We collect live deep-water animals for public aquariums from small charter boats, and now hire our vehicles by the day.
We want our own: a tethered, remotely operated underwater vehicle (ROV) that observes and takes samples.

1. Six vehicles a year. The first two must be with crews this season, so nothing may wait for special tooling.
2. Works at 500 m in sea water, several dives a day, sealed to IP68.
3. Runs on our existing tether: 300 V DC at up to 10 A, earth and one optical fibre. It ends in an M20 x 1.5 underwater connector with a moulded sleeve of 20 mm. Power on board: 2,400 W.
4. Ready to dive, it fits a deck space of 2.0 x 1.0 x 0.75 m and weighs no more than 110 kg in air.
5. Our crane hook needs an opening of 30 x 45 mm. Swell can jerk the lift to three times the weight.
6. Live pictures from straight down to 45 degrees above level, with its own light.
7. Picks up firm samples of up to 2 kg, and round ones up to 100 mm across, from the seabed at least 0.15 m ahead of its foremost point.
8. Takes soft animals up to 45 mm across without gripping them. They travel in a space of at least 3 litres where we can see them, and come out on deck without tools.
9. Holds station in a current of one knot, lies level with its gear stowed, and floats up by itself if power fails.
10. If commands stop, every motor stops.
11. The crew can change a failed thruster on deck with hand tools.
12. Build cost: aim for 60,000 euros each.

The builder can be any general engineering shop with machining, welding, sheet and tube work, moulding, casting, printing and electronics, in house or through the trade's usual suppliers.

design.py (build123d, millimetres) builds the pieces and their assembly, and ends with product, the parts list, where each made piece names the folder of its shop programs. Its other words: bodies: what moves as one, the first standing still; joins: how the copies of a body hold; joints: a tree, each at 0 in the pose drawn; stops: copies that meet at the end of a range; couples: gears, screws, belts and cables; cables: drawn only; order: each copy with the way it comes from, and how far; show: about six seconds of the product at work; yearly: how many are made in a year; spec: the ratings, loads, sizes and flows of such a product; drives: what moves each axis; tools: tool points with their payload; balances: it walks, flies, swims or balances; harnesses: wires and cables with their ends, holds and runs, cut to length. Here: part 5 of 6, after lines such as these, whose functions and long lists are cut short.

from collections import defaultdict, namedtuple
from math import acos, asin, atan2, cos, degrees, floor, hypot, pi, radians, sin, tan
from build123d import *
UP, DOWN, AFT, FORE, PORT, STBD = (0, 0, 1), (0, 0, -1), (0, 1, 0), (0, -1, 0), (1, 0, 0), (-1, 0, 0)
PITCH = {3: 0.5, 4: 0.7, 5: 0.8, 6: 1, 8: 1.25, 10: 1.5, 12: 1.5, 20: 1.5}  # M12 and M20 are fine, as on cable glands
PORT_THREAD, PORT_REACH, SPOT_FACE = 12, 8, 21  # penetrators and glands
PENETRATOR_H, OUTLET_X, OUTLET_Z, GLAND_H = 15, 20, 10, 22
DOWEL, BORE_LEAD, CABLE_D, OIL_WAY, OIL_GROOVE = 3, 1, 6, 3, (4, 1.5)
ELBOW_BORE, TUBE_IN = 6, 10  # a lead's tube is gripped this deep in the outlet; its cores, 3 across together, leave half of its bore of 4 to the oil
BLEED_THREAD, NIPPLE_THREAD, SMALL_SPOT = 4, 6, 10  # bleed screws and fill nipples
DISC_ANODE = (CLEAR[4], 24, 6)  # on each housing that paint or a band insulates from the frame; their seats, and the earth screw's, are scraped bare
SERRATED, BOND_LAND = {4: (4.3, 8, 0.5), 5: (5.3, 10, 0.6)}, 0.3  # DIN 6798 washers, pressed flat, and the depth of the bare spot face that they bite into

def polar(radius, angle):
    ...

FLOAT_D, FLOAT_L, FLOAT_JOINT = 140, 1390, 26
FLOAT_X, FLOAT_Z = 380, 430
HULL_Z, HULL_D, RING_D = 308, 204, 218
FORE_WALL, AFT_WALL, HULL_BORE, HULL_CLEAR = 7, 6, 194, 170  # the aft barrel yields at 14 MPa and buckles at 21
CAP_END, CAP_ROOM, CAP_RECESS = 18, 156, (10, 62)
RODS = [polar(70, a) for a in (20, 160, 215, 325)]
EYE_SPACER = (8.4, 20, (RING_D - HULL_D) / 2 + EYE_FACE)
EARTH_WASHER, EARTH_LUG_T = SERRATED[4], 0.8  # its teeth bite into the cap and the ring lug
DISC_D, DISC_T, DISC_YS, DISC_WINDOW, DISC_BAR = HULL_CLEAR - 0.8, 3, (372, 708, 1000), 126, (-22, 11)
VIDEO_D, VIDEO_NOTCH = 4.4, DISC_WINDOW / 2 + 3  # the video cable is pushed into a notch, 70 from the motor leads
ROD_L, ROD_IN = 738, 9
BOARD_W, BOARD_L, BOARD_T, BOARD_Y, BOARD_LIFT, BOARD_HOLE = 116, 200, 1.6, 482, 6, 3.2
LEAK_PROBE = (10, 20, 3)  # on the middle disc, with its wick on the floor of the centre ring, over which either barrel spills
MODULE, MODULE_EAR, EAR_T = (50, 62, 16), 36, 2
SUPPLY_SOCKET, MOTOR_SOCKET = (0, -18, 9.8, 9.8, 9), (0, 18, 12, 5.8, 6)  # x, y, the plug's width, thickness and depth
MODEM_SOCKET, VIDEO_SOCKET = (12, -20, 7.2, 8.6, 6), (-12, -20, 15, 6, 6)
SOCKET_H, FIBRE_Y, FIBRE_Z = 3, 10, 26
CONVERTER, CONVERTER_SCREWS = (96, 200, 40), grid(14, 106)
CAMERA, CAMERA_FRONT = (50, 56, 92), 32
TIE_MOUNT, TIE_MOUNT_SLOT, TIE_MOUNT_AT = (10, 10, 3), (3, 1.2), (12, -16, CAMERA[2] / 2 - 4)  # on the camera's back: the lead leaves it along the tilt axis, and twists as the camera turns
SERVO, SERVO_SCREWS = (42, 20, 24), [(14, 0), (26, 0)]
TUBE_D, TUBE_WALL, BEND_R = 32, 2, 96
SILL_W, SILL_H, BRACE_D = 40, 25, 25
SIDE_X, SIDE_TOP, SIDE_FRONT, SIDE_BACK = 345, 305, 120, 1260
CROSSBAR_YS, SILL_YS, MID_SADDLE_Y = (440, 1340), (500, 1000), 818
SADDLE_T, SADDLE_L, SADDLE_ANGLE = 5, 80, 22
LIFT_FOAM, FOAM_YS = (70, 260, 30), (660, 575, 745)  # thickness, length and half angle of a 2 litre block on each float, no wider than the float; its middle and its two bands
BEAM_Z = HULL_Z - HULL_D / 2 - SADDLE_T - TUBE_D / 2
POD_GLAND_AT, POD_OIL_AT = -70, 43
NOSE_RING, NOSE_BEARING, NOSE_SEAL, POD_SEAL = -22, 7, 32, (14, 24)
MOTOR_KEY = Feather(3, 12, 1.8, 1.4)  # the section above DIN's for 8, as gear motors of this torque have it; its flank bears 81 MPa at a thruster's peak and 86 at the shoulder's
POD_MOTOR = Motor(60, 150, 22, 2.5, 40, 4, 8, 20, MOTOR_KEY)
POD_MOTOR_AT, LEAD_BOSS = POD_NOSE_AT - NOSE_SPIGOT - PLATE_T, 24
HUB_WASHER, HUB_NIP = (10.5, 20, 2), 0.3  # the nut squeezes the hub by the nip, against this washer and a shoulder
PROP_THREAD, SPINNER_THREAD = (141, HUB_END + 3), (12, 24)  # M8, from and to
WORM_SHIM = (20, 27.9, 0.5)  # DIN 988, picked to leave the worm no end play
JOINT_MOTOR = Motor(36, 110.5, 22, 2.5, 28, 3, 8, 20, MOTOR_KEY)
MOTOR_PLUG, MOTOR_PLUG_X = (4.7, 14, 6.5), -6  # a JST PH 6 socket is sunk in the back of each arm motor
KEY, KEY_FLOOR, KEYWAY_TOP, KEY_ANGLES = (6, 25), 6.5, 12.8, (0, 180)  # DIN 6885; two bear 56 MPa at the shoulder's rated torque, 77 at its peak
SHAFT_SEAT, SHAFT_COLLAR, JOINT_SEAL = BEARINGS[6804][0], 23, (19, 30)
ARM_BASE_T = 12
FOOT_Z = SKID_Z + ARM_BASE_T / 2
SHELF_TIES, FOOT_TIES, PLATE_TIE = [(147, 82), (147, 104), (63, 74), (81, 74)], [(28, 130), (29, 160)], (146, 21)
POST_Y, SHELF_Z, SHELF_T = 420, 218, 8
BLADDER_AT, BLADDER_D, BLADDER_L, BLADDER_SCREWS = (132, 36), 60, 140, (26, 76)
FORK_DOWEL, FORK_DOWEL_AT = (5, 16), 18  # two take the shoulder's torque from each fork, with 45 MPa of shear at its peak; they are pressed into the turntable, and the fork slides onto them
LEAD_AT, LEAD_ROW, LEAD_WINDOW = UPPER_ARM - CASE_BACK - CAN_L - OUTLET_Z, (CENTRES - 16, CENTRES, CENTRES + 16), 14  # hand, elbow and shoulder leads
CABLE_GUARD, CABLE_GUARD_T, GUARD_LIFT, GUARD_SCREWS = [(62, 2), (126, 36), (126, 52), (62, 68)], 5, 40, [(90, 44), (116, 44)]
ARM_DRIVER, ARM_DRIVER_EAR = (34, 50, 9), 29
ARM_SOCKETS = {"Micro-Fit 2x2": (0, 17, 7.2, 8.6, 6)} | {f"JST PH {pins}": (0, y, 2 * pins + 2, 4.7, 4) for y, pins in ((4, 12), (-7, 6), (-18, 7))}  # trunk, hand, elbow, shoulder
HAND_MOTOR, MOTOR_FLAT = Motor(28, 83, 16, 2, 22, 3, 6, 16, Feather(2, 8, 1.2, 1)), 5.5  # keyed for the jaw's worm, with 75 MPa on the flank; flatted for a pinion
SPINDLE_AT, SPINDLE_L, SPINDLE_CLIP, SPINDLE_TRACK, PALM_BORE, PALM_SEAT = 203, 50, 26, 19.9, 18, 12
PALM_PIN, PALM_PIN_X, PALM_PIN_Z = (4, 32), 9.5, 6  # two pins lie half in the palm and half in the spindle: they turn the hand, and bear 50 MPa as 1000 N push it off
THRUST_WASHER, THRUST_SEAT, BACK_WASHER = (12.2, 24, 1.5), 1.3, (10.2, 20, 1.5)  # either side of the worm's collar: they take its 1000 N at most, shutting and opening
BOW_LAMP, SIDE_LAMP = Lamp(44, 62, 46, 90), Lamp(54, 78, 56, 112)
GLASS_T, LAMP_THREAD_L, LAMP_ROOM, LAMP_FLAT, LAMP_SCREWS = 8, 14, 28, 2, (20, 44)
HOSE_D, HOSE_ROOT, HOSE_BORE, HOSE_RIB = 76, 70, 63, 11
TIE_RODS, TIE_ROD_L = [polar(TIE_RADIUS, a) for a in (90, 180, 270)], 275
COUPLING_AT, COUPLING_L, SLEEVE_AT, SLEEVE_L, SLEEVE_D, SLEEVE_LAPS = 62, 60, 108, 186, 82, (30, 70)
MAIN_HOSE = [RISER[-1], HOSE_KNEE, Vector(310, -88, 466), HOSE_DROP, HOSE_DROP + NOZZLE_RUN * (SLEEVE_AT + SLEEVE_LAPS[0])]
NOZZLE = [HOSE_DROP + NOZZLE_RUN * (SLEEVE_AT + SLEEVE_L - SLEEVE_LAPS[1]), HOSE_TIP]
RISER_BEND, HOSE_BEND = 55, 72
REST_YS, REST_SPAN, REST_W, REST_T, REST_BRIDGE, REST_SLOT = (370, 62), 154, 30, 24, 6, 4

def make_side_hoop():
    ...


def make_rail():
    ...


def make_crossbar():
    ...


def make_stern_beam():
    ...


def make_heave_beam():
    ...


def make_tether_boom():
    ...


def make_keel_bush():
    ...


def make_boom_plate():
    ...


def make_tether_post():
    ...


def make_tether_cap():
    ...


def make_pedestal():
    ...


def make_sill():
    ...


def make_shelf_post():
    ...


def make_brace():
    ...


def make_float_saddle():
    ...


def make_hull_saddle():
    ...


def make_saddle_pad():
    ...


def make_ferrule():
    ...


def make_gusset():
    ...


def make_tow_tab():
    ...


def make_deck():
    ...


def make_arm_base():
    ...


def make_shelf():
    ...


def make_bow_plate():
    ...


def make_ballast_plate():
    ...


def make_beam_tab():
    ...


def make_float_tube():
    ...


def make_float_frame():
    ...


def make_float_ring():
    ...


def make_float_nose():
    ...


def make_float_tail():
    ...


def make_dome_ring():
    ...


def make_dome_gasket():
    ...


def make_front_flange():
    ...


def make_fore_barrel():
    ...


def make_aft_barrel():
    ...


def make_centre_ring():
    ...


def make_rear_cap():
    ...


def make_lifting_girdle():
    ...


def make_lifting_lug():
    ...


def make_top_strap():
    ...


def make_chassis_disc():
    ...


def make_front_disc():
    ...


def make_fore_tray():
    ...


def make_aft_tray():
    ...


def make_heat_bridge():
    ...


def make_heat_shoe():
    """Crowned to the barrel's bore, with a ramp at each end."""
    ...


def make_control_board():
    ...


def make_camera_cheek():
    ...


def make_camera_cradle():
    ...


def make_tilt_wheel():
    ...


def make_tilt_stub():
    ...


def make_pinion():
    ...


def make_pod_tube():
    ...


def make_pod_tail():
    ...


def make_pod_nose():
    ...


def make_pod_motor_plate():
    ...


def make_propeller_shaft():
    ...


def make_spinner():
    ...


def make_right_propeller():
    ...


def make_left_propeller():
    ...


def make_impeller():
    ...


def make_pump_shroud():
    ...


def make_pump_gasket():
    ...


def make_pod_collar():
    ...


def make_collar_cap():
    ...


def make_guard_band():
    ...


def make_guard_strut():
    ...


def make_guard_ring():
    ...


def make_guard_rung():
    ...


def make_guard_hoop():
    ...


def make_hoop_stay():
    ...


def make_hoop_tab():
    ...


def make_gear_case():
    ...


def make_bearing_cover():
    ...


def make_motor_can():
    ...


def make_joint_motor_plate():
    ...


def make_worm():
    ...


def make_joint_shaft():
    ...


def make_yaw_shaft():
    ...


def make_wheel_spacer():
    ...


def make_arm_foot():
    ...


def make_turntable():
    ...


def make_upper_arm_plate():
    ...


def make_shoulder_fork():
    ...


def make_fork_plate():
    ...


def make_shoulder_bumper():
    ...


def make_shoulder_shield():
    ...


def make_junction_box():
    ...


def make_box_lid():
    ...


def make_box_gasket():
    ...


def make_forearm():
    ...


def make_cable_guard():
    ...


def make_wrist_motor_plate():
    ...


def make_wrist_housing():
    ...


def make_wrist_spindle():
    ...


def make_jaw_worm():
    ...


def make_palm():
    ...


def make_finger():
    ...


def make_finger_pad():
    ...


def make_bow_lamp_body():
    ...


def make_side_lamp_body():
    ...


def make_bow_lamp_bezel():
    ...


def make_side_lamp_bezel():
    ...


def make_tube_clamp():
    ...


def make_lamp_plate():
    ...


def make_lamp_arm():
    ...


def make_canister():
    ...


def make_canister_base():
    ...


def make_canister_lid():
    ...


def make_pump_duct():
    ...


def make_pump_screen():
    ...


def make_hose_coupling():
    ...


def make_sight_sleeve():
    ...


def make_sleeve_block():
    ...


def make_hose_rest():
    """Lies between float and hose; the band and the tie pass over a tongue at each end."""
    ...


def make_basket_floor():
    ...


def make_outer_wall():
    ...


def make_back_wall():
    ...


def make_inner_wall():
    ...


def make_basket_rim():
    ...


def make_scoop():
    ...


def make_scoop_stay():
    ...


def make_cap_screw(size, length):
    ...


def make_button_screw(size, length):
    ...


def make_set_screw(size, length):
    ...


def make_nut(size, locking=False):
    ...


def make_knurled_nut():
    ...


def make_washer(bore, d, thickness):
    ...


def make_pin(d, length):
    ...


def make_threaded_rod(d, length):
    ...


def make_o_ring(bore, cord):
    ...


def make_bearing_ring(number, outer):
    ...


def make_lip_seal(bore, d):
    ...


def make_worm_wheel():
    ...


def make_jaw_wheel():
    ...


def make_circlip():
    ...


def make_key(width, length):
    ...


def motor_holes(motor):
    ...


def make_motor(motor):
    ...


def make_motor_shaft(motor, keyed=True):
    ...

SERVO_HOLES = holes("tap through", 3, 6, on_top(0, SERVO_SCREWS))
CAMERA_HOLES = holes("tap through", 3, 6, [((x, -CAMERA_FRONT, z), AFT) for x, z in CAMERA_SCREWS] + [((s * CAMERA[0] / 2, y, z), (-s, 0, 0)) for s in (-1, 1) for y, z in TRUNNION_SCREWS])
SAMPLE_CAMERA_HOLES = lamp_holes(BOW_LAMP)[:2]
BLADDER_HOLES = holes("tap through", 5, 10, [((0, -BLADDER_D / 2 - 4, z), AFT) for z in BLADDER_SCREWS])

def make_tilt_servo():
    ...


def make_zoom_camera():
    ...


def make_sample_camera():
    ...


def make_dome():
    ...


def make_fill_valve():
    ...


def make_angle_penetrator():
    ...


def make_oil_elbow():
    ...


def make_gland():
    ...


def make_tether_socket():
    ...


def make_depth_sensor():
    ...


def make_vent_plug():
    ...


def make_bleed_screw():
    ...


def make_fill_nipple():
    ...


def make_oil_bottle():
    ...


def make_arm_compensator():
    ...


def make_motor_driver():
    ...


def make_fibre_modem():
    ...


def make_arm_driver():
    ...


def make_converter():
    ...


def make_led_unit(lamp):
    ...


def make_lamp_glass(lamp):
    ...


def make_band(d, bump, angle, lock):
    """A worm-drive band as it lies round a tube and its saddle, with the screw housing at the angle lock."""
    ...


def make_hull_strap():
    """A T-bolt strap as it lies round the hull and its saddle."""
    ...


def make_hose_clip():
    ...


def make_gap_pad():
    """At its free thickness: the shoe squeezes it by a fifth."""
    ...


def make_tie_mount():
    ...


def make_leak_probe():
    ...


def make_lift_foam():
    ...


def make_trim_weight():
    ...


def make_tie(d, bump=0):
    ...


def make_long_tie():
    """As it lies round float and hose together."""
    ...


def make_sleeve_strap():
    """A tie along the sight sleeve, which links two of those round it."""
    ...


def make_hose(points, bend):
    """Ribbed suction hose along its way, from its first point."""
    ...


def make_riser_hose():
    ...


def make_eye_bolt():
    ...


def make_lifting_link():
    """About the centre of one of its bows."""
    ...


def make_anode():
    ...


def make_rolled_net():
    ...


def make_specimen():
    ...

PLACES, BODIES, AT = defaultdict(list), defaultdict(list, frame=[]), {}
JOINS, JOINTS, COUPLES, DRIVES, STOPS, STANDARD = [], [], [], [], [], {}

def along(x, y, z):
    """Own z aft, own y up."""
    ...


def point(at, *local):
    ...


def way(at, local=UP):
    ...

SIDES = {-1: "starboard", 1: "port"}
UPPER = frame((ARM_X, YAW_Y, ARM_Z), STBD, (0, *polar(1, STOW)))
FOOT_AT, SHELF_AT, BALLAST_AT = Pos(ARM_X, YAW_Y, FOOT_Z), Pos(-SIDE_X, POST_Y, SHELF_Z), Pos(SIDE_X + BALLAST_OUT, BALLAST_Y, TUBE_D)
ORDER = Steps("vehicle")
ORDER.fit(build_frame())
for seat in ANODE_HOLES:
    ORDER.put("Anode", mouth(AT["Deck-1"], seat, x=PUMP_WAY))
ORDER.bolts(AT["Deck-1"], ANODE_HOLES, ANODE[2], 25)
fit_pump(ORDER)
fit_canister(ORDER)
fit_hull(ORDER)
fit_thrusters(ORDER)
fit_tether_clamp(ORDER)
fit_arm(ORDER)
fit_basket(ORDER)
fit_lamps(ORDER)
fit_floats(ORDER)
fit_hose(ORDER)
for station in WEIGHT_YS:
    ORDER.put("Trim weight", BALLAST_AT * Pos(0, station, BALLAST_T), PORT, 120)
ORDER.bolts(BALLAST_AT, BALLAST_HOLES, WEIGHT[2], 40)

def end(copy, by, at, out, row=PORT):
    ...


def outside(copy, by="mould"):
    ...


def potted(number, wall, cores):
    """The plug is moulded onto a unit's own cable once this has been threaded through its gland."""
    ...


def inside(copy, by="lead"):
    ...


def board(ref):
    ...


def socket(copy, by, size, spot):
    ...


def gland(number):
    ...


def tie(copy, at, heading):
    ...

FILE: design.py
def on_roof(angle, y):
    """Taped inside the fore barrel before the chassis goes in."""
    return {"by": "tape", "on": "Fore barrel-1", "at": point(along(0, y, HULL_Z), *polar(HULL_D / 2 - FORE_WALL - 2.6, angle)), "along": AFT}


def on_rod(k, y):
    return tie(f"Chassis rod-{(3 + k) // 2}", (k * (RODS[0][0] - 4.4), y, HULL_Z + RODS[0][1] + 3.4), AFT)


def harness(name, *runs, wires=(), cables=(), after=None, cover=None):
    """Runs hold their ends and holds themselves. wires: (net, end, pin, end, pin, size, amps)."""
    ends, holds, names = {}, {}, {}
    for item in (item for run in runs for item in run if isinstance(item, dict) and id(item) not in names):
        group, letter = (holds, "h") if "along" in item and item.get("by") != "strip" else (ends, "x")
        names[id(item)] = f"{letter}{len(group) + 1}"
        group[names[id(item)]] = item
    HARNESSES.append({"name": name, "ends": ends, "holds": holds, **({"after": after} if after else {}),
                      "runs": [{"via": [names.get(id(item), item) for item in run], **({"cover": cover} if cover else {})} for run in runs],
                      "wires": [[net, f"{names[id(a)]}.{i}", f"{names[id(b)]}.{j}", size, amps] for net, a, i, b, j, size, amps in wires],
                      "cables": [{"from": "x1", "to": "x2", **cable} for cable in cables]})


def pin_to_pin(a, b, cores, power, signal=None, first=1):
    return [(net, a, first + n, b, n + 1, f"{power if amps > SIGNAL else signal or power} {colour}", amps) for n, (net, colour, amps) in enumerate(cores)]


def leads(name, cores, size, *run, **how):
    harness(name, run, wires=pin_to_pin(run[0], run[-1], cores, size), **how)

def jacket(cores, kind, d=CABLE_D):
    listed = [[net, str(n), str(n), colour, amps] for n, (net, colour, amps) in enumerate(cores, 1)]
    return {"kind": kind, "d": d, **({"cores": listed} if cores else {})}


def cable(name, cores, kind, *run, d=CABLE_D, **how):
    harness(name, run, cables=[jacket(cores, kind, d)], **how)


def phases(n):
    return [(f"M{n}_{phase}", colour, 4.2) for phase, colour in zip("UVW", ("brown", "black", "grey"))]


def servo_cores(axis, amps, pair=None, rail=None):
    pair, rail = pair or axis, rail or axis + "_3V3"
    return [(axis + "_M1", "red", amps), (axis + "_M2", "blue", amps), (rail, "orange", SIGNAL), ("GND", "black", SIGNAL), (pair + "_A", "white", SIGNAL), (pair + "_B", "yellow", SIGNAL)]


HARNESSES, SIGNAL = [], 0.05
THREADED = {"fitted_in_place": True}  # the housing goes on once the wires have passed their port
LYING = CABLE_D / 2 + 0.3  # a cable that is tied to a face
BESIDE = TUBE_D / 2 + LYING  # and to a frame tube
BUS = [("BUS_A", "white", SIGNAL), ("BUS_B", "green", SIGNAL)]
LAMP_CORES = [("LAMP_48V", "red", 0.42), ("LAMP_RETURN", "black", 0.42)]
TRUNK_CORES = [("ARM_48V", "red", 2), ("GND", "black", 2), ("ARM_A", "white", SIGNAL), ("ARM_B", "green", SIGNAL)]
CAMERA_POWER = [("+12V", "red", 0.35), ("GND", "black", 0.35)]
VIDEO = [("VIDEO1_P", "yellow", SIGNAL), ("VIDEO1_N", "brown", SIGNAL), ("VIDEO2_P", "violet", SIGNAL), ("VIDEO2_N", "grey", SIGNAL)]
SAMPLE_CORES = [("SAMPLE_12V", "red", 0.25), ("GND", "black", 0.25), *VIDEO[2:]]
YAW_CORES = servo_cores("YAW", 1.3, "ANGLE")
WRIST_CORES, JAW_CORES = servo_cores("WRIST", 0.5), servo_cores("JAW", 0.5)
HAND_CORES = WRIST_CORES + JAW_CORES
MOTOR_CABLE, LAMP_CABLE, OIL_HOSE = "3x0.75 grey PUR cable", "2x0.5 black PUR cable", "PU hose 6x4"
OIL_LEAD = "grey robot cable of loose PTFE twisted pairs in an oil-filled jacket, bore 4"


def wire_chassis():
    middle = CONVERTER[2] * 0.65
    leads("Tether feed", [("+300V", "brown", 8.3), ("0V", "blue", 8.3), ("PE", "green-yellow", 0)], "AWG16 600 V", end("Tether socket-1", "solder", (0, -4, -CAP_END), DOWN), 143,
          end("Converter-1", "lead", (0, CONVERTER[1] / 2, middle), AFT), after="@power tray", cover="sleeve")
    leads("Earth", [("PE", "green-yellow", 0)], "AWG16 600 V", end("Tether socket-1", "solder", (-6, 1, -CAP_END), DOWN), 85,
          end("Earth screw-1", "ring M4", (0, 0, -EARTH_LUG_T), PORT, UP) | {"out": UP}, after="Earth screw-1")
    cable("Fibre", [], "yellow fibre", end("Tether socket-1", "lead", (0, 5, -CAP_END), DOWN), 128, end("Fibre modem-1", "LC", (0, FIBRE_Y, FIBRE_Z), AFT), d=2, after="@power tray")
    leads("48 V feed", [("GND", "black", 26), ("+48V", "red", 26)], "AWG10 silicone", board("J1"), 160, (0, 662, 296), end("Converter-1", "lead", (0, -CONVERTER[1] / 2, middle), FORE), after="@control tray")
    for k in SIDES:
        ties, wires = [on_rod(k, y) for y in (645, 778, 858)], []
        runs = [[ties[0], 148, (k * 44, 709, 338), ties[1]], [ties[1], 81, ties[2]]]
        for n, last, ahead, behind in zip(range((3 + k) // 2, 7, 2), ties, (112, 104, 100), (128, 80, 90)):
            a = board(f"J{n + 1}")
            if n < 6:
                b = socket(f"Motor driver-{n}", "Mini-Fit 2x2", MODULE, SUPPLY_SOCKET)
                wires += pin_to_pin(a, b, [*BUS, (f"DRIVE{n}_48V", "red", 4.2), ("GND", "black", 4.2)], "AWG18 silicone", "AWG26 silicone")
            else:
                b = socket("Fibre modem-1", "Micro-Fit 2x2", MODULE, MODEM_SOCKET)
                wires += pin_to_pin(a, b, CAMERA_POWER + BUS, "AWG26 silicone")
            runs += [[a, ahead, ties[0]], [last, behind, b]]
        if k > 0:
            a, b = board("J8"), end("Depth sensor-1", "lead", (0, 0, -PORT_REACH), DOWN)
            runs += [[a, 128, (48, 556, 352), (56, 600, 348), ties[0]], [ties[2], 101, on_rod(k, 958), 177, (30, 1001, 350), b]]
            wires += pin_to_pin(a, b, [("+12V", "red", SIGNAL), ("DEPTH", "white", SIGNAL)], "AWG26 silicone")
        harness(f"Drivers, {SIDES[k]}", *runs, wires=wires, after="@control tray", cover="twisted")
    for n, (x, length) in enumerate(((-14, 320), (14, 320), (-24, 253), (24, 253), (-20, 168)), 1):
        leads(f"Phases {n}", phases(n), "AWG18 silicone", socket(f"Motor driver-{n}", "MR30", MODULE, MOTOR_SOCKET) | THREADED, length, (x, 1001, 352 if n < 5 else 344), inside(f"Angle penetrator-{n + 6}"),
              after="@power tray", cover="twisted")
    cable("Video", [*VIDEO, ("GND", "black", SIGNAL)], "5x0.14 black screened twisted-pair cable", board("J18"), 350, (20, 470, 372),
          {"by": "Chassis disc-2", "at": (0, DISC_YS[1] + DISC_T / 2, HULL_Z + VIDEO_NOTCH), "along": AFT}, 250,
          socket("Fibre modem-1", "JST XH 5", MODULE, VIDEO_SOCKET), d=VIDEO_D, after="@control tray")  # the fifth core drains the screen
    ties = [tie("Chassis rod-3", (RODS[3][0] + 3.6, y, HULL_Z + RODS[3][1]), AFT) for y in (510, 640)]
    leads("Leak probe", [("LEAK", "blue", SIGNAL), ("GND", "black", SIGNAL)], "AWG28 silicone", board("J19"), 105, (60, 452, 324), (68, 472, 302), ties[0], 131, ties[1], 105, (40, 672, 246),
          end("Leak probe-1", "lead", (0, LEAK_PROBE[1] / 4, LEAK_PROBE[2]), UP), after="@control tray", cover="twisted")


def wire_bow():
    """The tails hang 100 out of the barrel's mouth while the chassis slides in, and are then plugged 35 to 50 inside it."""
    for name, cores, size, ref, number, angle in (
            ("Starboard lamp", LAMP_CORES, "AWG22", "J11", 1, None), ("Side lamp", LAMP_CORES, "AWG22", "J12", 2, None), ("Sample camera", SAMPLE_CORES, "AWG26", "J14", 3, None),
            ("Yaw", YAW_CORES, "AWG26", "J15", 4, 38), ("Trunk", TRUNK_CORES, "AWG22", "J16", 5, 51), ("Port lamp", LAMP_CORES, "AWG22", "J13", 6, 106)):
        taped = [on_roof(angle, 425), 96, on_roof(angle, 520), 75] if angle else []
        leads(name + " tail", cores, size + " silicone", board(ref) | THREADED, 150, *taped, inside(f"Angle penetrator-{number}"), after="@chassis", cover="twisted")
    leads("Zoom camera", CAMERA_POWER + [("ZOOM_TX", "white", SIGNAL), ("ZOOM_RX", "green", SIGNAL)] + VIDEO[:2], "AWG28 silicone", board("J9"), 154, (14, 378, 350), (30, 333, 369), (32, 285, 362),
          tie("Tie mount-1", point(AT["Tie mount-1"], 0, 0, TIE_MOUNT[2] + 1.6), STBD), 56, (-1, 281, 360), (-2, 295, 369), (7, 301, 368),
          end("Zoom camera-1", "JST GH 6", (10, 8, CAMERA[2] / 2 + 1), UP), after="@camera unit")
    leads("Tilt", servo_cores("TILT", 0.3, "ANGLE", "+3V3"), "AWG28 silicone", board("J10"), 94, (-45, 368, 340),
          end("Tilt servo-1", "lead", (14, SERVO[1] / 2, -SERVO[2] / 2), AFT), after="@camera unit")


def wire_outside():
    def motor(number, copy):
        return gland(number), 34.6, end(copy, "lead", (-LEAD_BOSS / 2, 0, POD_GLAND_AT - POD_MOTOR_AT), STBD, AFT)

    def lamp(number, copy, size):
        return gland(number), size.length - LAMP_ROOM + 7.2, end(copy, "lead", (0, 0, 0), DOWN)

    def on_bar(x, side, heading):
        return tie("Crossbar-1", Vector(x, CROSSBAR_YS[0], FLOAT_Z) + Vector(side) * BESIDE, heading)

    for k, n in ((-1, 1), (1, 2)):
        cable(f"Heave, {SIDES[k]}", phases(n), MOTOR_CABLE, potted(n + 6, "Rear cap-1", 3), 430, (k * 104, 950, 368), (k * 128, 915, 280), (k * 160, 900, 160), *motor(2 * n + 1, f"Thruster motor-{2 * n}"))
        cable(f"Stern, {SIDES[k]}", phases(n + 2), MOTOR_CABLE, potted(n + 8, "Rear cap-1", 3), 330, (k * 112, 1100, 374), (k * 140, 1010, 388), (k * 195, 940, 388), *motor(2 * n, f"Thruster motor-{2 * n - 1}"))
    cable("Pump", phases(5), MOTOR_CABLE, potted(11, "Rear cap-1", 3), 320, (62, 1122, 250), (135, 1085, 175), (160, 1030, 166), tie("Stern beam-1", (125, SILL_YS[1], BEAM_Z - BESIDE), STBD), 145,
          *motor(1, "Pump motor-1"))
    cable("Starboard lamp", LAMP_CORES, LAMP_CABLE, potted(1, "Fore barrel-1", 2), 120, (-110, 398, 388), on_bar(-160, DOWN, STBD), 195, (-192, 470, 408), (-190, 510, 398), (-215, 530, 382),
          *lamp(6, "Bow lamp LED-1", BOW_LAMP))
    cable("Side lamp", LAMP_CORES, LAMP_CABLE, potted(2, "Fore barrel-1", 2), 150, (-45, 362, 420), on_bar(-125, FORE, STBD), 80.5, on_bar(-205, FORE, STBD), 245, (-280, 395, 385),
          tie("Side hoop-1", (-SIDE_X, 300, SIDE_TOP + BESIDE), FORE), 232, (-382, 226, 318), *lamp(8, "Side lamp LED-1", SIDE_LAMP))
    cable("Port lamp", LAMP_CORES, LAMP_CABLE, potted(6, "Fore barrel-1", 2), 240, (100, 585, 395), (115, 520, 430), (150, 478, 440), on_bar(205, AFT, PORT), 145, (232, 490, 425), (231, 518, 402),
          *lamp(7, "Bow lamp LED-2", BOW_LAMP))
    cable("Sample camera", SAMPLE_CORES, "4x0.14 black screened twisted-pair PUR cable", outside("Angle penetrator-3"), 225, (48, 345, 416), (12, 352, 436), (14, 415, 452), on_bar(66, UP, PORT), 170,
          (104, 470, 436), (126, 505, 400), end("Sample camera-1", "mould", (0, 0, 0), DOWN), d=VIDEO_D)


def wire_arm():
    def motor(copy, size):
        return end(copy, "JST PH 6", (MOTOR_PLUG_X, 0, -size.length), DOWN, AFT) | THREADED | {"keyed": "numbered sleeve", "after": copy}

    def coil(copy):
        """Long enough to plug on with the can held clear of the motor."""
        return [*(point(AT[copy], *polar(14.5, 40 * k - 150), 0.3 * k - JOINT_MOTOR.length - 7.3) for k in range(16)), motor(copy, JOINT_MOTOR)]

    def loop(copy, k):
        """Long enough to plug on 60 outside the forearm."""
        return [*(point(AT["Forearm-1"], x + 2 * k, y, z - 3 * k) for x, y, z in ((-29, -9, 90), (-29, 9, 88), (-25, 15, 52), (-13, 7, 30))), motor(copy, HAND_MOTOR)]

    def driver(n):
        by, spot = list(ARM_SOCKETS.items())[n]
        return socket("Arm driver-1", by, ARM_DRIVER, spot)

    def on_shelf(hole, x, z):
        return tie("Shelf-1", point(SHELF_AT * Pos(SHELF_TIES[hole]), x, 0, z), FORE)

    def on_foot(hole, x):
        return tie("Arm foot-1", point(FOOT_AT * Pos(FOOT_TIES[hole]), x, 0, ARM_BASE_T + LYING), FORE)

    def on_guard(n):
        return {"by": "Cable guard-1", "at": point(AT["Cable guard-1"], LEAD_AT, LEAD_ROW[n], CABLE_GUARD_T / 2), "along": STBD}

    def tail(x):
        return end("Arm compensator-1", "fitting", (x, 0, BLADDER_L + 12), UP)

    def through(port):
        """Inward through an oil elbow."""
        return [point(AT[port], x, 0, z) for x, z in ((4, OUTLET_Z), (1.2, OUTLET_Z - 1.2), (0, 5), (0, -2), (0, -PORT_REACH))]

    def oil_lead(name, n, cores, size, box, housing, tube_way, *inner):
        """From the driver's plug to the motors' plugs in one length; the tube is stripped back to the two elbows."""
        a, b = ({"on": port, "by": "strip", "at": point(AT[port], OUTLET_X - TUBE_IN, 0, OUTLET_Z), "along": way(AT[port], PORT)} for port in (box, housing))
        plug, motors = driver(n) | THREADED, [run[-1] for run in inner if "by" in run[-1]]
        wires = pin_to_pin(plug, a, cores, f"{size} mm2 PTFE") + [w for k, m in enumerate(motors) for w in pin_to_pin(b, m, cores[6 * k:6 * k + 6], f"{size} mm2 PTFE", first=6 * k + 1)]
        harness(name, [a, *tube_way, b], [a, 70, *through(box), plug], [b, inner[0][0], *through(housing), *inner[0][1:]], *inner[1:],
                wires=wires, cables=[jacket(cores, f"{len(cores)}x{size} {OIL_LEAD}")], after="@junction box")

    yaw, shoulder, elbow = YAW_CORES, servo_cores("SHOULDER", 1.7), servo_cores("ELBOW", 1.3)
    cable("Yaw", yaw, "6x0.25 black screened twisted-pair PUR cable", outside("Angle penetrator-4"), 200, (-135, 566, 275), (-168, 572, 230), on_shelf(1, 12.3, SHELF_T / 2), 360, (-176, 450, 190), (-196, 340, 80), (-222, 288, 54),
          outside("Angle penetrator-12"))
    cable("Trunk", TRUNK_CORES, "4x0.5 black screened twisted-pair PUR cable", outside("Angle penetrator-5"), 315, (-135, 590, 345), (-160, 590, 240), (-178, 545, 206), on_shelf(0, 9, -LYING), 335, (-188, 440, 160), (-192, 380, 70),
          (-198, 305, 52), on_foot(1, 9), 218, (-170, 190, 82), outside("Angle penetrator-13"))
    cable("Box oil", [], "black " + OIL_HOSE, tail(-14), 250, (-199, 650, 235), (-240, 590, 212), on_shelf(2, 9, -LYING), 375, (-268, 420, 150), (-252, 370, 56), (-235, 300, 46), on_foot(0, 5), 165, (-195, 185, 80),
          outside("Oil elbow-5", "fitting"))
    cable("Yaw oil", [], "white " + OIL_HOSE, tail(14), 232, (-255, 650, 250), on_shelf(2, 9, SHELF_T + LYING), 215, (-295, 420, 235), (-312, 410, 195),
          tie("Shelf post-1", (SILL_H / 2 + LYING - SIDE_X, POST_Y, 120), DOWN), 160, tie("Arm base-1", (-316, 320, FOOT_Z + LYING), FORE), 200, outside("Oil elbow-1", "fitting"))
    fork_at = {"at": point(AT["Forearm-1"], -24, -22, 56), "along": way(AT["Forearm-1"]), "body": "elbow"}
    on_plate = tie("Upper arm plate-2", point(AT["Upper arm plate-2"] * Pos(PLATE_TIE), 0, -5, -LYING), way(UPPER, PORT))
    oil_lead("Hand", 1, HAND_CORES, 0.08, "Oil elbow-6", "Oil elbow-4",
             [420, (-140, 225, 108), (-150, 272, 160), (-136, 210, 205), on_guard(0), 105, on_plate, 410, (-185, 320, 210), (-172, 385, 250), (-195, 355, 305)],
             [75, point(AT["Forearm-1"], -10, -27, 34), fork_at], [fork_at, 165, *loop("Hand motor-1", 1)], [fork_at, 145, *loop("Jaw motor-1", -1)])
    oil_lead("Elbow", 2, elbow, 0.14, "Oil elbow-7", "Oil elbow-3", [435, (-135, 235, 86), (-144, 284, 145), (-130, 215, 189), on_guard(1), 65], [205, *coil("Joint motor-2")])
    oil_lead("Shoulder", 3, shoulder, 0.14, "Oil elbow-8", "Oil elbow-2", [460, (-130, 245, 64), (-138, 295, 128), (-124, 220, 172), on_guard(2), 150], [205, *coil("Shoulder motor-1")])
    leads("Yaw motor", yaw, "AWG26 PTFE", inside("Angle penetrator-12"), 180, *coil("Joint motor-1"), after="@yaw can")
    leads("Trunk in the box", TRUNK_CORES, "AWG22 PTFE", inside("Angle penetrator-13"), 45, driver(0) | THREADED, after="@junction box")


wire_chassis()
wire_bow()
wire_outside()
wire_arm()


def placed(name, piece):
    return [at * piece for at in PLACES[name]]


if __name__ == "__main__":
    assembly = Compound(children=[
        *placed("Sill", make_sill()),  # Sill
        *placed("Brace", make_brace()),  # Brace
        *placed("Deck", make_deck()),  # Deck
        *placed("Pod collar", make_pod_collar()),  # Pod collar
        *placed("Pedestal", make_pedestal()),  # Pedestal
        *placed("Hull saddle", make_hull_saddle()),  # Hull saddle
        *placed("Rail", make_rail()),  # Rail
        *placed("Stern beam", make_stern_beam()),  # Stern beam
        *placed("Tether boom", make_tether_boom()),  # Tether boom
        *placed("Keel bush", make_keel_bush()),  # Keel bush
        *placed("Boom plate", make_boom_plate()),  # Boom plate
        *placed("Crossbar", make_crossbar()),  # Crossbar
        *placed("Float saddle", make_float_saddle()),  # Float saddle
        *placed("Saddle pad", make_saddle_pad()),  # Saddle pad
        *placed("Gusset", make_gusset()),  # Gusset
        *placed("Side hoop", make_side_hoop()),  # Side hoop
        *placed("Shelf post", make_shelf_post()),  # Shelf post
        *placed("Shelf", make_shelf()),  # Shelf
        *placed("Bow plate", make_bow_plate()),  # Bow plate
        *placed("Arm base", make_arm_base()),  # Arm base
        *placed("Ballast plate", make_ballast_plate()),  # Ballast plate
        *placed("Anode", make_anode()),  # Anode
        *placed("Cap screw M6x25", make_cap_screw(6, 25)),  # Cap screw M6x25
        *placed("Lock nut M6", make_nut(6, locking=True)),  # Lock nut M6
        *placed("Pump motor", make_motor(POD_MOTOR)),  # Pump motor
        *placed("Pump motor shaft", make_motor_shaft(POD_MOTOR)),  # Pump motor shaft
        *placed("Motor key 3x12", make_key(*MOTOR_KEY[:2])),  # Motor key 3x12
        *placed("Pod motor plate", make_pod_motor_plate()),  # Pod motor plate
        *placed("Cap screw M4x8", make_cap_screw(4, 8)),  # Cap screw M4x8
        *placed("Pin 3x10", make_pin(3, 10)),  # Pin 3x10
        *placed("Propeller shaft", make_propeller_shaft()),  # Propeller shaft
        *placed("Bearing 6902 outer", make_bearing_ring(6902, outer=True)),  # Bearing 6902 outer
        *placed("Bearing 6902 inner", make_bearing_ring(6902, outer=False)),  # Bearing 6902 inner
        *placed("Set screw M4x5", make_set_screw(4, 5)),  # Set screw M4x5
        *placed("Pod nose", make_pod_nose()),  # Pod nose
        *placed("O-ring 66x2.65", make_o_ring(66, 2.65)),  # O-ring 66x2.65
        *placed("Lip seal 14", make_lip_seal(*POD_SEAL)),  # Lip seal 14
        *placed("Bleed screw", make_bleed_screw()),  # Bleed screw
        *placed("Pod tube", make_pod_tube()),  # Pod tube
        *placed("Pod tail", make_pod_tail()),  # Pod tail
        *placed("Disc anode", make_washer(*DISC_ANODE)),  # Disc anode
        *placed("Button screw M4x12", make_button_screw(4, 12)),  # Button screw M4x12
        *placed("Gland", make_gland()),  # Gland
        *placed("Oil bottle", make_oil_bottle()),  # Oil bottle
        *placed("Fill nipple", make_fill_nipple()),  # Fill nipple
        *placed("Washer M10", make_washer(*HUB_WASHER)),  # Washer M10
        *placed("Impeller", make_impeller()),  # Impeller
        *placed("Pin 3x20", make_pin(3, 20)),  # Pin 3x20
        *placed("Washer M8", make_washer(8.4, 16, 1.6)),  # Washer M8
        *placed("Lock nut M8", make_nut(8, locking=True)),  # Lock nut M8
        *placed("Spinner", make_spinner()),  # Spinner
        *placed("Set screw M3x8", make_set_screw(3, 8)),  # Set screw M3x8
        *placed("Pump shroud", make_pump_shroud()),  # Pump shroud
        *placed("Pump gasket", make_pump_gasket()),  # Pump gasket
        *placed("Button screw M4x16", make_button_screw(4, 16)),  # Button screw M4x16
        *placed("Collar cap", make_collar_cap()),  # Collar cap
        *placed("Cap screw M5x25", make_cap_screw(5, 25)),  # Cap screw M5x25
        *placed("Canister base", make_canister_base()),  # Canister base
        *placed("Canister", make_canister()),  # Canister
        *placed("Pump duct", make_pump_duct()),  # Pump duct
        *placed("Pump screen", make_pump_screen()),  # Pump screen
        *placed("Tie rod", make_threaded_rod(5, TIE_ROD_L)),  # Tie rod
        *placed("Lock nut M5", make_nut(5, locking=True)),  # Lock nut M5
        *placed("Canister lid", make_canister_lid()),  # Canister lid
        *placed("O-ring 144.5x3.55", make_o_ring(144.5, 3.55)),  # O-ring 144.5x3.55
        *placed("Knurled nut", make_knurled_nut()),  # Knurled nut
        *placed("Fore barrel", make_fore_barrel()),  # Fore barrel
        *placed("Lifting girdle", make_lifting_girdle()),  # Lifting girdle
        *placed("Lifting lug", make_lifting_lug()),  # Lifting lug
        *placed("Button screw M4x6", make_button_screw(4, 6)),  # Button screw M4x6
        *placed("Centre ring", make_centre_ring()),  # Centre ring
        *placed("O-ring 188.5x3.55", make_o_ring(188.5, 3.55)),  # O-ring 188.5x3.55
        *placed("Aft barrel", make_aft_barrel()),  # Aft barrel
        *placed("Button screw M5x10", make_button_screw(5, 10)),  # Button screw M5x10
        *placed("Lifting link", make_lifting_link()),  # Lifting link
        *placed("Cap screw M8x45", make_cap_screw(8, 45)),  # Cap screw M8x45
        *placed("Hull band", make_band(HULL_D, SADDLE_T, SADDLE_ANGLE, 140)),  # Hull band
        *placed("Hull strap", make_hull_strap()),  # Hull strap
        *placed("Stern strap", make_hull_strap()),  # Stern strap
        *placed("Serrated washer M5", make_washer(*SERRATED[5])),  # Serrated washer M5
        *placed("Angle penetrator", make_angle_penetrator()),  # Angle penetrator
        *placed("Rear cap", make_rear_cap()),  # Rear cap
        *placed("Depth sensor", make_depth_sensor()),  # Depth sensor
        *placed("Tether socket", make_tether_socket()),  # Tether socket
        *placed("Vent plug", make_vent_plug()),  # Vent plug
        *placed("Earth lock washer", make_washer(*EARTH_WASHER)),  # Earth lock washer
        *placed("Earth screw", make_cap_screw(4, 8)),  # Earth screw
        *placed("Chassis rod", make_threaded_rod(5, ROD_L)),  # Chassis rod
        *placed("Nut M5", make_nut(5)),  # Nut M5
        *placed("Chassis disc", make_chassis_disc()),  # Chassis disc
        *placed("Leak probe", make_leak_probe()),  # Leak probe
        *placed("Aft tray", make_aft_tray()),  # Aft tray
        *placed("Motor driver", make_motor_driver()),  # Motor driver
        *placed("Fibre modem", make_fibre_modem()),  # Fibre modem
        *placed("Cap screw M3x5", make_cap_screw(3, 5)),  # Cap screw M3x5
        *placed("Converter", make_converter()),  # Converter
        *placed("Heat bridge", make_heat_bridge()),  # Heat bridge
        *placed("Cap screw M3x10", make_cap_screw(3, 10)),  # Cap screw M3x10
        *placed("Gap pad", make_gap_pad()),  # Gap pad
        *placed("Heat shoe", make_heat_shoe()),  # Heat shoe
        *placed("Fore tray", make_fore_tray()),  # Fore tray
        *placed("Spacer sleeve", make_washer(3.2, 6, BOARD_LIFT)),  # Spacer sleeve
        *placed("Control board", make_control_board()),  # Control board
        *placed("Cap screw M3x12", make_cap_screw(3, 12)),  # Cap screw M3x12
        *placed("Front disc", make_front_disc()),  # Front disc
        *placed("Zoom camera", make_zoom_camera()),  # Zoom camera
        *placed("Tie mount", make_tie_mount()),  # Tie mount
        *placed("Camera cradle", make_camera_cradle()),  # Camera cradle
        *placed("Button screw M3x6", make_button_screw(3, 6)),  # Button screw M3x6
        *placed("Tilt wheel", make_tilt_wheel()),  # Tilt wheel
        *placed("Camera cheek", make_camera_cheek()),  # Camera cheek
        *placed("Bearing 696 outer", make_bearing_ring(696, outer=True)),  # Bearing 696 outer
        *placed("Bearing 696 inner", make_bearing_ring(696, outer=False)),  # Bearing 696 inner
        *placed("Tilt servo", make_tilt_servo()),  # Tilt servo
        *placed("Tilt servo shaft", make_motor_shaft(HAND_MOTOR, keyed=False)),  # Tilt servo shaft
        *placed("Pinion", make_pinion()),  # Pinion
        *placed("Set screw M3x3", make_set_screw(3, 3)),  # Set screw M3x3
        *placed("Tilt stub", make_tilt_stub()),  # Tilt stub
        *placed("Front flange", make_front_flange()),  # Front flange
        *placed("O-ring 185.5x2.65", make_o_ring(185.5, 2.65)),  # O-ring 185.5x2.65
        *placed("Dome", make_dome()),  # Dome
        *placed("Dome gasket", make_dome_gasket()),  # Dome gasket
        *placed("Dome ring", make_dome_ring()),  # Dome ring
        *placed("Cap screw M5x16", make_cap_screw(5, 16)),  # Cap screw M5x16
        *placed("Heave beam", make_heave_beam()),  # Heave beam
        *placed("Beam saddle", make_hull_saddle()),  # Beam saddle
        *placed("Heave collar", make_pod_collar()),  # Heave collar
        *placed("Beam tab", make_beam_tab()),  # Beam tab
        *placed("Cap screw M8x16", make_cap_screw(8, 16)),  # Cap screw M8x16
        *placed("Thruster motor", make_motor(POD_MOTOR)),  # Thruster motor
        *placed("Thruster motor shaft", make_motor_shaft(POD_MOTOR)),  # Thruster motor shaft
        *placed("Guard band", make_guard_band()),  # Guard band
        *placed("Guard strut", make_guard_strut()),  # Guard strut
        *placed("Guard ring", make_guard_ring()),  # Guard ring
        *placed("Guard rung", make_guard_rung()),  # Guard rung
        *placed("Left propeller", make_left_propeller()),  # Left propeller
        *placed("Heave collar cap", make_collar_cap()),  # Heave collar cap
        *placed("Right propeller", make_right_propeller()),  # Right propeller
        *placed("Top strap", make_top_strap()),  # Top strap
        *placed("Hoop stay", make_hoop_stay()),  # Hoop stay
        *placed("Guard hoop", make_guard_hoop()),  # Guard hoop
        *placed("Hoop tab", make_hoop_tab()),  # Hoop tab
        *placed("Eye spacer", make_washer(*EYE_SPACER)),  # Eye spacer
        *placed("Cap screw M5x45", make_cap_screw(5, 45)),  # Cap screw M5x45
        *placed("Eye bolt", make_eye_bolt()),  # Eye bolt
        *placed("Tether post", make_tether_post()),  # Tether post
        *placed("Tether cap", make_tether_cap()),  # Tether cap
        *placed("Cap screw M6x110", make_cap_screw(6, 110)),  # Cap screw M6x110
        *placed("Cap screw M8x50", make_cap_screw(8, 50)),  # Cap screw M8x50
        *placed("Arm compensator", make_arm_compensator()),  # Arm compensator
        *placed("Arm foot", make_arm_foot()),  # Arm foot
        *placed("Gear case", make_gear_case()),  # Gear case
        *placed("Worm shim", make_washer(*WORM_SHIM)),  # Worm shim
        *placed("Bearing 7001 outer", make_bearing_ring(7001, outer=True)),  # Bearing 7001 outer
        *placed("Bearing 7001 inner", make_bearing_ring(7001, outer=False)),  # Bearing 7001 inner
        *placed("Yaw shaft", make_yaw_shaft()),  # Yaw shaft
        *placed("Key", make_key(*KEY)),  # Key
        *placed("Worm wheel", make_worm_wheel()),  # Worm wheel
        *placed("Wheel spacer", make_wheel_spacer()),  # Wheel spacer
        *placed("Circlip", make_circlip()),  # Circlip
        *placed("Bearing cover", make_bearing_cover()),  # Bearing cover
        *placed("Lip seal 19", make_lip_seal(*JOINT_SEAL)),  # Lip seal 19
        *placed("O-ring 57x2", make_o_ring(57, 2)),  # O-ring 57x2
        *placed("Cap screw M4x12", make_cap_screw(4, 12)),  # Cap screw M4x12
        *placed("Worm", make_worm()),  # Worm
        *placed("Bearing 7902 outer", make_bearing_ring(7902, outer=True)),  # Bearing 7902 outer
        *placed("Bearing 7902 inner", make_bearing_ring(7902, outer=False)),  # Bearing 7902 inner
        *placed("Joint motor", make_motor(JOINT_MOTOR)),  # Joint motor
        *placed("Joint motor shaft", make_motor_shaft(JOINT_MOTOR)),  # Joint motor shaft
        *placed("Joint motor plate", make_joint_motor_plate()),  # Joint motor plate
        *placed("Button screw M3x10", make_button_screw(3, 10)),  # Button screw M3x10
        *placed("Motor can", make_motor_can()),  # Motor can
        *placed("O-ring 39.5x1.5", make_o_ring(39.5, 1.5)),  # O-ring 39.5x1.5
        *placed("Cap screw M4x16", make_cap_screw(4, 16)),  # Cap screw M4x16
        *placed("Oil elbow", make_oil_elbow()),  # Oil elbow
        *placed("Cap screw M6x20", make_cap_screw(6, 20)),  # Cap screw M6x20
        *placed("Turntable", make_turntable()),  # Turntable
        *placed("Pin 8x14", make_pin(8, 14)),  # Pin 8x14
        *placed("Pin 5x16", make_pin(*FORK_DOWEL)),  # Pin 5x16
        *placed("Shaft washer", make_washer(6.4, 25, 1.5)),  # Shaft washer
        *placed("Cap screw M6x16", make_cap_screw(6, 16)),  # Cap screw M6x16
        *placed("Upper arm plate", make_upper_arm_plate()),  # Upper arm plate
        *placed("Joint shaft", make_joint_shaft()),  # Joint shaft
        *placed("Shoulder motor", make_motor(JOINT_MOTOR)),  # Shoulder motor
        *placed("Shoulder motor shaft", make_motor_shaft(JOINT_MOTOR)),  # Shoulder motor shaft
        *placed("Button screw M6x16", make_button_screw(6, 16)),  # Button screw M6x16
        *placed("Shoulder bumper", make_shoulder_bumper()),  # Shoulder bumper
        *placed("Cap screw M4x10", make_cap_screw(4, 10)),  # Cap screw M4x10
        *placed("Shoulder shield", make_shoulder_shield()),  # Shoulder shield
        *placed("Button screw M5x12", make_button_screw(5, 12)),  # Button screw M5x12
        *placed("Guard spacer", make_washer(4.3, 10, GUARD_LIFT)),  # Guard spacer
        *placed("Cable guard", make_cable_guard()),  # Cable guard
        *placed("Cap screw M4x50", make_cap_screw(4, 50)),  # Cap screw M4x50
        *placed("Shoulder fork", make_shoulder_fork()),  # Shoulder fork
        *placed("Button screw M6x20", make_button_screw(6, 20)),  # Button screw M6x20
        *placed("Forearm", make_forearm()),  # Forearm
        *placed("Wrist motor plate", make_wrist_motor_plate()),  # Wrist motor plate
        *placed("Hand motor", make_motor(HAND_MOTOR)),  # Hand motor
        *placed("Hand motor shaft", make_motor_shaft(HAND_MOTOR, keyed=False)),  # Hand motor shaft
        *placed("Jaw motor", make_motor(HAND_MOTOR)),  # Jaw motor
        *placed("Jaw motor shaft", make_motor_shaft(HAND_MOTOR)),  # Jaw motor shaft
        *placed("Motor key 2x8", make_key(*HAND_MOTOR.key[:2])),  # Motor key 2x8
        *placed("Button screw M3x8", make_button_screw(3, 8)),  # Button screw M3x8
        *placed("Jaw worm", make_jaw_worm()),  # Jaw worm
        *placed("Back thrust washer", make_washer(*BACK_WASHER)),  # Back thrust washer
        *placed("Thrust washer", make_washer(*THRUST_WASHER)),  # Thrust washer
        *placed("O-ring 9.5x1.5", make_o_ring(9.5, 1.5)),  # O-ring 9.5x1.5
        *placed("Fill valve", make_fill_valve()),  # Fill valve
        *placed("Wrist housing", make_wrist_housing()),  # Wrist housing
        *placed("O-ring 87x2", make_o_ring(87, 2)),  # O-ring 87x2
        *placed("Bearing 6804 outer", make_bearing_ring(6804, outer=True)),  # Bearing 6804 outer
        *placed("Bearing 6804 inner", make_bearing_ring(6804, outer=False)),  # Bearing 6804 inner
        *placed("Wrist spindle", make_wrist_spindle()),  # Wrist spindle
        *placed("Lip seal 20", make_lip_seal(SPINDLE_TRACK, 35)),  # Lip seal 20

        *placed("Palm", make_palm()),  # Palm
        *placed("Pin 4x32", make_pin(*PALM_PIN)),  # Pin 4x32
        *placed("Finger", make_finger()),  # Finger
        *placed("Jaw wheel", make_jaw_wheel()),  # Jaw wheel
        *placed("Finger pad", make_finger_pad()),  # Finger pad
        *placed("Pin 6x34", make_pin(6, 34)),  # Pin 6x34
        *placed("Fork plate", make_fork_plate()),  # Fork plate
        *placed("Junction box", make_junction_box()),  # Junction box
        *placed("Arm driver", make_arm_driver()),  # Arm driver
        *placed("Box gasket", make_box_gasket()),  # Box gasket
        *placed("Box lid", make_box_lid()),  # Box lid
        *placed("Cap screw M5x20", make_cap_screw(5, 20)),  # Cap screw M5x20
        *placed("Cap screw M8x25", make_cap_screw(8, 25)),  # Cap screw M8x25
        *placed("Basket floor", make_basket_floor()),  # Basket floor
        *placed("Scoop", make_scoop()),  # Scoop
        *placed("Outer wall", make_outer_wall()),  # Outer wall
        *placed("Back wall", make_back_wall()),  # Back wall
        *placed("Inner wall", make_inner_wall()),  # Inner wall
        *placed("Basket rim", make_basket_rim()),  # Basket rim
        *placed("Scoop stay", make_scoop_stay()),  # Scoop stay
        *placed("Rolled net", make_rolled_net()),  # Rolled net
        *placed("Specimen", make_specimen()),  # Specimen
        *placed("Bow lamp body", make_bow_lamp_body()),  # Bow lamp body
        *placed("Bow lamp LED", make_led_unit(BOW_LAMP)),  # Bow lamp LED
        *placed("O-ring 45x2", make_o_ring(45, 2)),  # O-ring 45x2
        *placed("Bow lamp glass", make_lamp_glass(BOW_LAMP)),  # Bow lamp glass
        *placed("Bow lamp bezel", make_bow_lamp_bezel()),  # Bow lamp bezel
        *placed("Lamp plate", make_lamp_plate()),  # Lamp plate
        *placed("Tube clamp", make_tube_clamp()),  # Tube clamp
        *placed("Cap screw M5x60", make_cap_screw(5, 60)),  # Cap screw M5x60
        *placed("Sample camera", make_sample_camera()),  # Sample camera
        *placed("Side lamp body", make_side_lamp_body()),  # Side lamp body
        *placed("Side lamp LED", make_led_unit(SIDE_LAMP)),  # Side lamp LED
        *placed("O-ring 55x2", make_o_ring(55, 2)),  # O-ring 55x2
        *placed("Side lamp glass", make_lamp_glass(SIDE_LAMP)),  # Side lamp glass
        *placed("Side lamp bezel", make_side_lamp_bezel()),  # Side lamp bezel
        *placed("Lamp arm", make_lamp_arm()),  # Lamp arm
        *placed("Tow tab", make_tow_tab()),  # Tow tab
        *placed("Ferrule", make_ferrule()),  # Ferrule
        *placed("Float ring", make_float_ring()),  # Float ring
        *placed("O-ring 128.5x3.55", make_o_ring(128.5, 3.55)),  # O-ring 128.5x3.55
        *placed("Float tube", make_float_tube()),  # Float tube
        *placed("Float frame", make_float_frame()),  # Float frame
        *placed("Float nose", make_float_nose()),  # Float nose
        *placed("Button screw M4x8", make_button_screw(4, 8)),  # Button screw M4x8
        *placed("Float tail", make_float_tail()),  # Float tail
        *placed("Float band", make_band(FLOAT_D, SADDLE_T, SADDLE_ANGLE, 48)),  # Float band
        *placed("Serrated washer M4", make_washer(*SERRATED[4])),  # Serrated washer M4
        *placed("Lift foam", make_lift_foam()),  # Lift foam
        *placed("Foam band", make_band(FLOAT_D, LIFT_FOAM[0], LIFT_FOAM[2], 140)),  # Foam band
        *placed("Riser hose", make_riser_hose()),  # Riser hose
        *placed("Hose clip", make_hose_clip()),  # Hose clip
        *placed("Hose coupling", make_hose_coupling()),  # Hose coupling
        *placed("Suction hose", make_hose(MAIN_HOSE, HOSE_BEND)),  # Suction hose
        *placed("Hose rest", make_hose_rest()),  # Hose rest
        *placed("Rest band", make_band(FLOAT_D, REST_BRIDGE, degrees(asin(REST_W / (FLOAT_D + 2 * REST_BRIDGE))), -45)),  # Rest band
        *placed("Rest tie", make_tie(HOSE_D, REST_BRIDGE)),  # Rest tie
        *placed("Long tie", make_long_tie()),  # Long tie
        *placed("Float tie", make_tie(FLOAT_D)),  # Float tie
        *placed("Hose tie", make_tie(HOSE_D)),  # Hose tie
        *placed("Sight sleeve", make_sight_sleeve()),  # Sight sleeve
        *placed("Nozzle hose", make_hose(NOZZLE, HOSE_BEND)),  # Nozzle hose
        *placed("Sleeve tie", make_tie(SLEEVE_D)),  # Sleeve tie
        *placed("Bar tie", make_tie(TUBE_D)),  # Bar tie
        *placed("Sleeve strap", make_sleeve_strap()),  # Sleeve strap
        *placed("Sleeve block", make_sleeve_block()),  # Sleeve block
        *placed("Trim weight", make_trim_weight()),  # Trim weight
        *placed("Cap screw M6x40", make_cap_screw(6, 40)),  # Cap screw M6x40
    ])


# ================================================================ the product
ALU, BENT_ALU, SHEET_ALU, STAINLESS, BRONZE, POM = "aluminium 6061-T6", "aluminium 6061-T4", "aluminium 5052-H32", "stainless steel 316", "phosphor bronze", "acetal (POM)"
YELLOW, BLACK, WHITE, ANODISED, BRIGHT, STEEL = "#f0a716 paint", "#17181a paint", "#eeeae2 plastic", "#1c1d20 anodised aluminium", "aluminium", "stainless steel"


def made(material, finish, *names, folder=None, **more):
    return {name: {"folder": folder or name.lower().replace(" ", "_"), "material": material, "finish": finish, **more} for name in names}


def bought(name, what, material, finish, grams, **more):
    return {name: {"bought": what, "material": material, "finish": finish, "grams": grams, **more}}


def thread(male, d, start, end, pitch=None):
    return {"male": male, "d": d, "pitch": pitch or PITCH[d], "from": [0, 0, start], "to": [0, 0, end]}


def inner_threads(table):
    return [{"male": False, "d": h.d, "pitch": PITCH[h.d], "from": h.at, "to": h.at + h.way * h.depth} for h in table]


def motor_unit(name, what, grams, table, shaft_grams=10):
    return bought(name, what, "steel", "grey zinc steel", grams, threads=inner_threads(table)) | bought(name + " shaft", what, "steel C45", "steel", shaft_grams)


PORT_STUD = [thread(True, PORT_THREAD, 0, -PORT_REACH)]
HOSE = "helix-reinforced clear polyurethane suction hose 63 x 76"
PIECES = {
    **made(BENT_ALU, BLACK, "Side hoop", "Rail"),
    **made(ALU, BLACK, "Crossbar", "Stern beam", "Tether boom", "Keel bush", "Boom plate", "Pedestal", "Sill", "Shelf post", "Shelf", "Bow plate", "Ballast plate", "Brace", "Saddle pad", "Ferrule",
           "Gusset", "Tow tab", "Deck", "Arm base", "Pod collar", "Collar cap", "Float nose"),
    **made(SHEET_ALU, BLACK, "Float saddle", "Hull saddle"),
    **made(SHEET_ALU, YELLOW, "Beam saddle", folder="hull_saddle"),
    **made(ALU, YELLOW, "Heave collar", folder="pod_collar"),
    **made(ALU, YELLOW, "Heave collar cap", folder="collar_cap"),
    **made(ALU, YELLOW, "Heave beam", "Beam tab", "Float tube", "Float ring", "Float tail", "Dome ring", "Front flange", "Fore barrel", "Aft barrel", "Centre ring", "Rear cap",
           "Lifting girdle", "Lifting lug", "Pod tube", "Pod tail"),
    **made(ALU, "#e6e0d4 paint", "Pod nose"),
    **made(ALU, ANODISED, "Gear case", "Bearing cover", "Motor can", "Arm foot", "Turntable", "Shoulder fork", "Upper arm plate", "Fork plate", "Shoulder bumper", "Shoulder shield", "Junction box", "Box lid",
           "Forearm", "Wrist housing", "Palm", "Chassis disc", "Front disc", "Camera cheek", "Finger pad"),
    **made(ALU, BRIGHT, "Float frame", "Fore tray", "Aft tray", "Heat bridge", "Heat shoe", "Lamp arm", "Pod motor plate", "Joint motor plate", "Wrist motor plate"),
    **{k: v for name, lamp in (("Bow lamp", BOW_LAMP), ("Side lamp", SIDE_LAMP)) for k, v in (
        made(ALU, BRIGHT, name + " body", threads=[thread(True, lamp.head - 6, lamp.length, lamp.length - LAMP_THREAD_L + 3, 1)])
        | made(ALU, BRIGHT, name + " bezel", threads=[thread(False, lamp.head - 6, -3, 0.5 - LAMP_THREAD_L, 1)])
        | bought(name + " LED", f"LED reflector unit {lamp.glass - 8} mm, 48 V 20 W, dimmable", "aluminium", "chrome", 40)
        | bought(name + " glass", f"toughened glass disc {lamp.glass} x {GLASS_T}", "glass", "clear", round(lamp.glass ** 2 / 64))).items()},
    **made(STAINLESS, STEEL, "Guard band", "Guard strut", "Guard ring", "Guard rung", "Top strap", "Camera cradle", "Tilt stub", "Pinion", "Joint shaft", "Yaw shaft", "Jaw worm", "Finger", "Lamp plate",
           "Wheel spacer", "Outer wall", "Back wall", "Inner wall", "Basket rim", "Scoop stay"),
    **made(STAINLESS, STEEL, "Propeller shaft", threads=[thread(True, 8, *PROP_THREAD)]),
    **made(STAINLESS, BLACK, "Guard hoop", "Hoop stay", "Hoop tab"),
    **made(STAINLESS, "#3a2a24 paint", "Basket floor"),
    **made(STAINLESS, "#9db4e6 paint", "Scoop"),
    **made("case-hardening steel 16MnCr5", "steel", "Worm"),
    **made(BRONZE, "bronze", "Tilt wheel", "Wrist spindle"),
    **made("PA12", WHITE, "Right propeller", "Left propeller", "Impeller"),
    **made("PA12", "black plastic", "Pump shroud"),
    **made("foam", "black foam", "Pump gasket"),  # open-celled, so that depth leaves it its thickness
    **made(POM, WHITE, "Tube clamp", "Hose rest"),
    **made(POM, WHITE, "Spinner", threads=[thread(False, 8, *SPINNER_THREAD)]),
    **made(POM, "black plastic", "Canister lid", "Cable guard", "Tether post", "Tether cap"),
    **made("acrylic", "black plastic", "Hose coupling"),
    **made("acrylic", "clear", "Canister", "Canister base", "Pump duct", "Pump screen", "Sight sleeve", "Sleeve block"),
    **made("rubber NBR", "black rubber", "Dome gasket", "Box gasket"),
    **made("FR4", "black", "Control board"),
    **{name: {"bought": what} if what.startswith(("ORING", "BEARING")) else {"bought": what, "material": STAINLESS, "finish": STEEL} for name, what in STANDARD.items()},
    **motor_unit("Thruster motor", "oil-proof brushless planetary gear motor 60 mm, 4:1, 48 V 200 W, 800 rpm, 2 N m, keyed shaft", 1150, motor_holes(POD_MOTOR)),
    **motor_unit("Pump motor", "oil-proof brushless motor 60 mm, 48 V 200 W, 3000 rpm, 0.5 N m, keyed shaft", 1050, motor_holes(POD_MOTOR)),
    **motor_unit("Joint motor", "oil-proof dc gear motor with multi-turn absolute encoder (RS-485, no battery), 36 mm, 24 V 30 W, 120 rpm, 1.5 N m, keyed shaft", 409, motor_holes(JOINT_MOTOR)),
    **motor_unit("Shoulder motor", "oil-proof dc gear motor with multi-turn absolute encoder (RS-485, no battery), 36 mm, 24 V 40 W, 90 rpm, 3 N m, keyed shaft", 409, motor_holes(JOINT_MOTOR)),
    **motor_unit("Hand motor", "oil-proof dc gear motor with multi-turn absolute encoder (RS-485, no battery), 28 mm, 24 V 12 W, 50 rpm, 1.3 N m", 190, motor_holes(HAND_MOTOR), 5),
    **motor_unit("Jaw motor", "oil-proof dc gear motor with multi-turn absolute encoder (RS-485, no battery), 28 mm, 24 V 12 W, 50 rpm, 1.3 N m, keyed shaft", 190, motor_holes(HAND_MOTOR), 5),
    **motor_unit("Tilt servo", "geared servo motor 250:1, 12 V, 15 rpm, 0.3 N m, with multi-turn absolute encoder (RS-485, no battery)", 60, SERVO_HOLES, 5),
    **bought("Zoom camera", "zoom block camera 12 V 4 W", "aluminium", "#9a9a9c paint", 260, threads=inner_threads(CAMERA_HOLES)),
    **bought("Sample camera", "underwater camera with scaling lasers, 12 V 3 W, 600 m", "aluminium", BRIGHT, 260, threads=inner_threads(SAMPLE_CAMERA_HOLES)),
    **bought("Dome", "optical dome port 174 x 10, flanged, 600 m", "acrylic", "clear", 620),
    **bought("Motor driver", "sensorless brushless motor driver 48 V 12 A, RS-485, with watchdog", "aluminium", "#23262b paint", 80),
    **bought("Fibre modem", "fibre modem for two balanced video pairs and RS-485, 12 V 3 W", "aluminium", "#2c4a7a paint", 70),
    **bought("Arm driver", "pressure-tolerant potted four-axis dc servo driver, 48 V in, 24 V 2.5 A an axis, RS-485, with watchdog", "epoxy", "black plastic", 35),
    **bought("Converter", "isolated dc converter 300 V to 48 V 2400 W, 96% efficient, fused", "aluminium", BRIGHT, 1300),
    **bought("Angle penetrator", "bulkhead penetrator M12 x 1.5 with O-ring and right-angle underwater plug, 600 m", STAINLESS, "black rubber", 22, threads=PORT_STUD),
    **bought("Oil elbow", "positionable elbow fitting M12 x 1.5 for 6 x 4 tube, full bore, with O-ring", STAINLESS, STEEL, 26, threads=PORT_STUD),
    **bought("Fill valve", "self-closing oil fill valve M12 x 1.5, with O-ring", STAINLESS, STEEL, 26, threads=PORT_STUD),
    **bought("Fill nipple", "oil fill nipple M6 with ball check and O-ring", STAINLESS, STEEL, 2.5, threads=[thread(True, NIPPLE_THREAD, 0, -6)]),
    **bought("Bleed screw", "self-sealing screw M4 x 6 with an O-ring under its head", STAINLESS, STEEL, 1.1, threads=[thread(True, BLEED_THREAD, 0, -6)]),
    **bought("Gland", "deep-water cable gland M12 x 1.5 for 6 mm cable, with O-ring", STAINLESS, STEEL, 22, threads=PORT_STUD),
    **bought("Depth sensor", "pressure sensor 60 bar, 0.1%, M12 x 1.5, 12 V, 4 to 20 mA", STAINLESS, STEEL, 28, threads=PORT_STUD),
    **bought("Leak probe", "leak probe 10 x 20 x 3, two electrodes in a sponge wick, self-adhesive, with lead", "FR4", "blue plastic", 1),
    **bought("Vent plug", "vent and fill plug M12 x 1.5 with O-ring", STAINLESS, STEEL, 18, threads=PORT_STUD),
    **bought("Tether socket", "underwater bulkhead connector M20 x 1.5, 600 V 10 A, two poles, earth and one fibre", STAINLESS, STEEL, 160, threads=[thread(True, 20, 0, -CAP_END)]),
    **bought("Oil bottle", "spring-loaded oil compensator 50 ml, 0.3 bar, M12 x 1.5", "HDPE", "#e4dccb plastic", 80, threads=[thread(True, PORT_THREAD, 0, -6)]),
    **bought("Arm compensator", "spring-loaded oil compensator 250 ml", POM, "black plastic", 450, threads=inner_threads(BLADDER_HOLES)),
    **{k: v for bore, d in (POD_SEAL, JOINT_SEAL, (20, 35)) for k, v in bought(f"Lip seal {bore}", f"rotary shaft seal {bore} x {d} x 7, type A, nbr", "rubber NBR", "black rubber", d / 4).items()},
    **bought("Circlip", "shaft circlip DIN 471 20 x 1.2, groove 19 x 1.3", "spring steel", "blackened steel", 1.3, flexible=True),
    **bought("Key", "round-ended feather key 6 x 6, 25 long", "steel C45", "steel", 6.7),
    **bought("Motor key 3x12", "round-ended feather key 3 x 3, 12 long", "steel C45", "steel", 0.8),
    **bought("Motor key 2x8", "round-ended feather key 2 x 2, 8 long", "steel C45", "steel", 0.24),
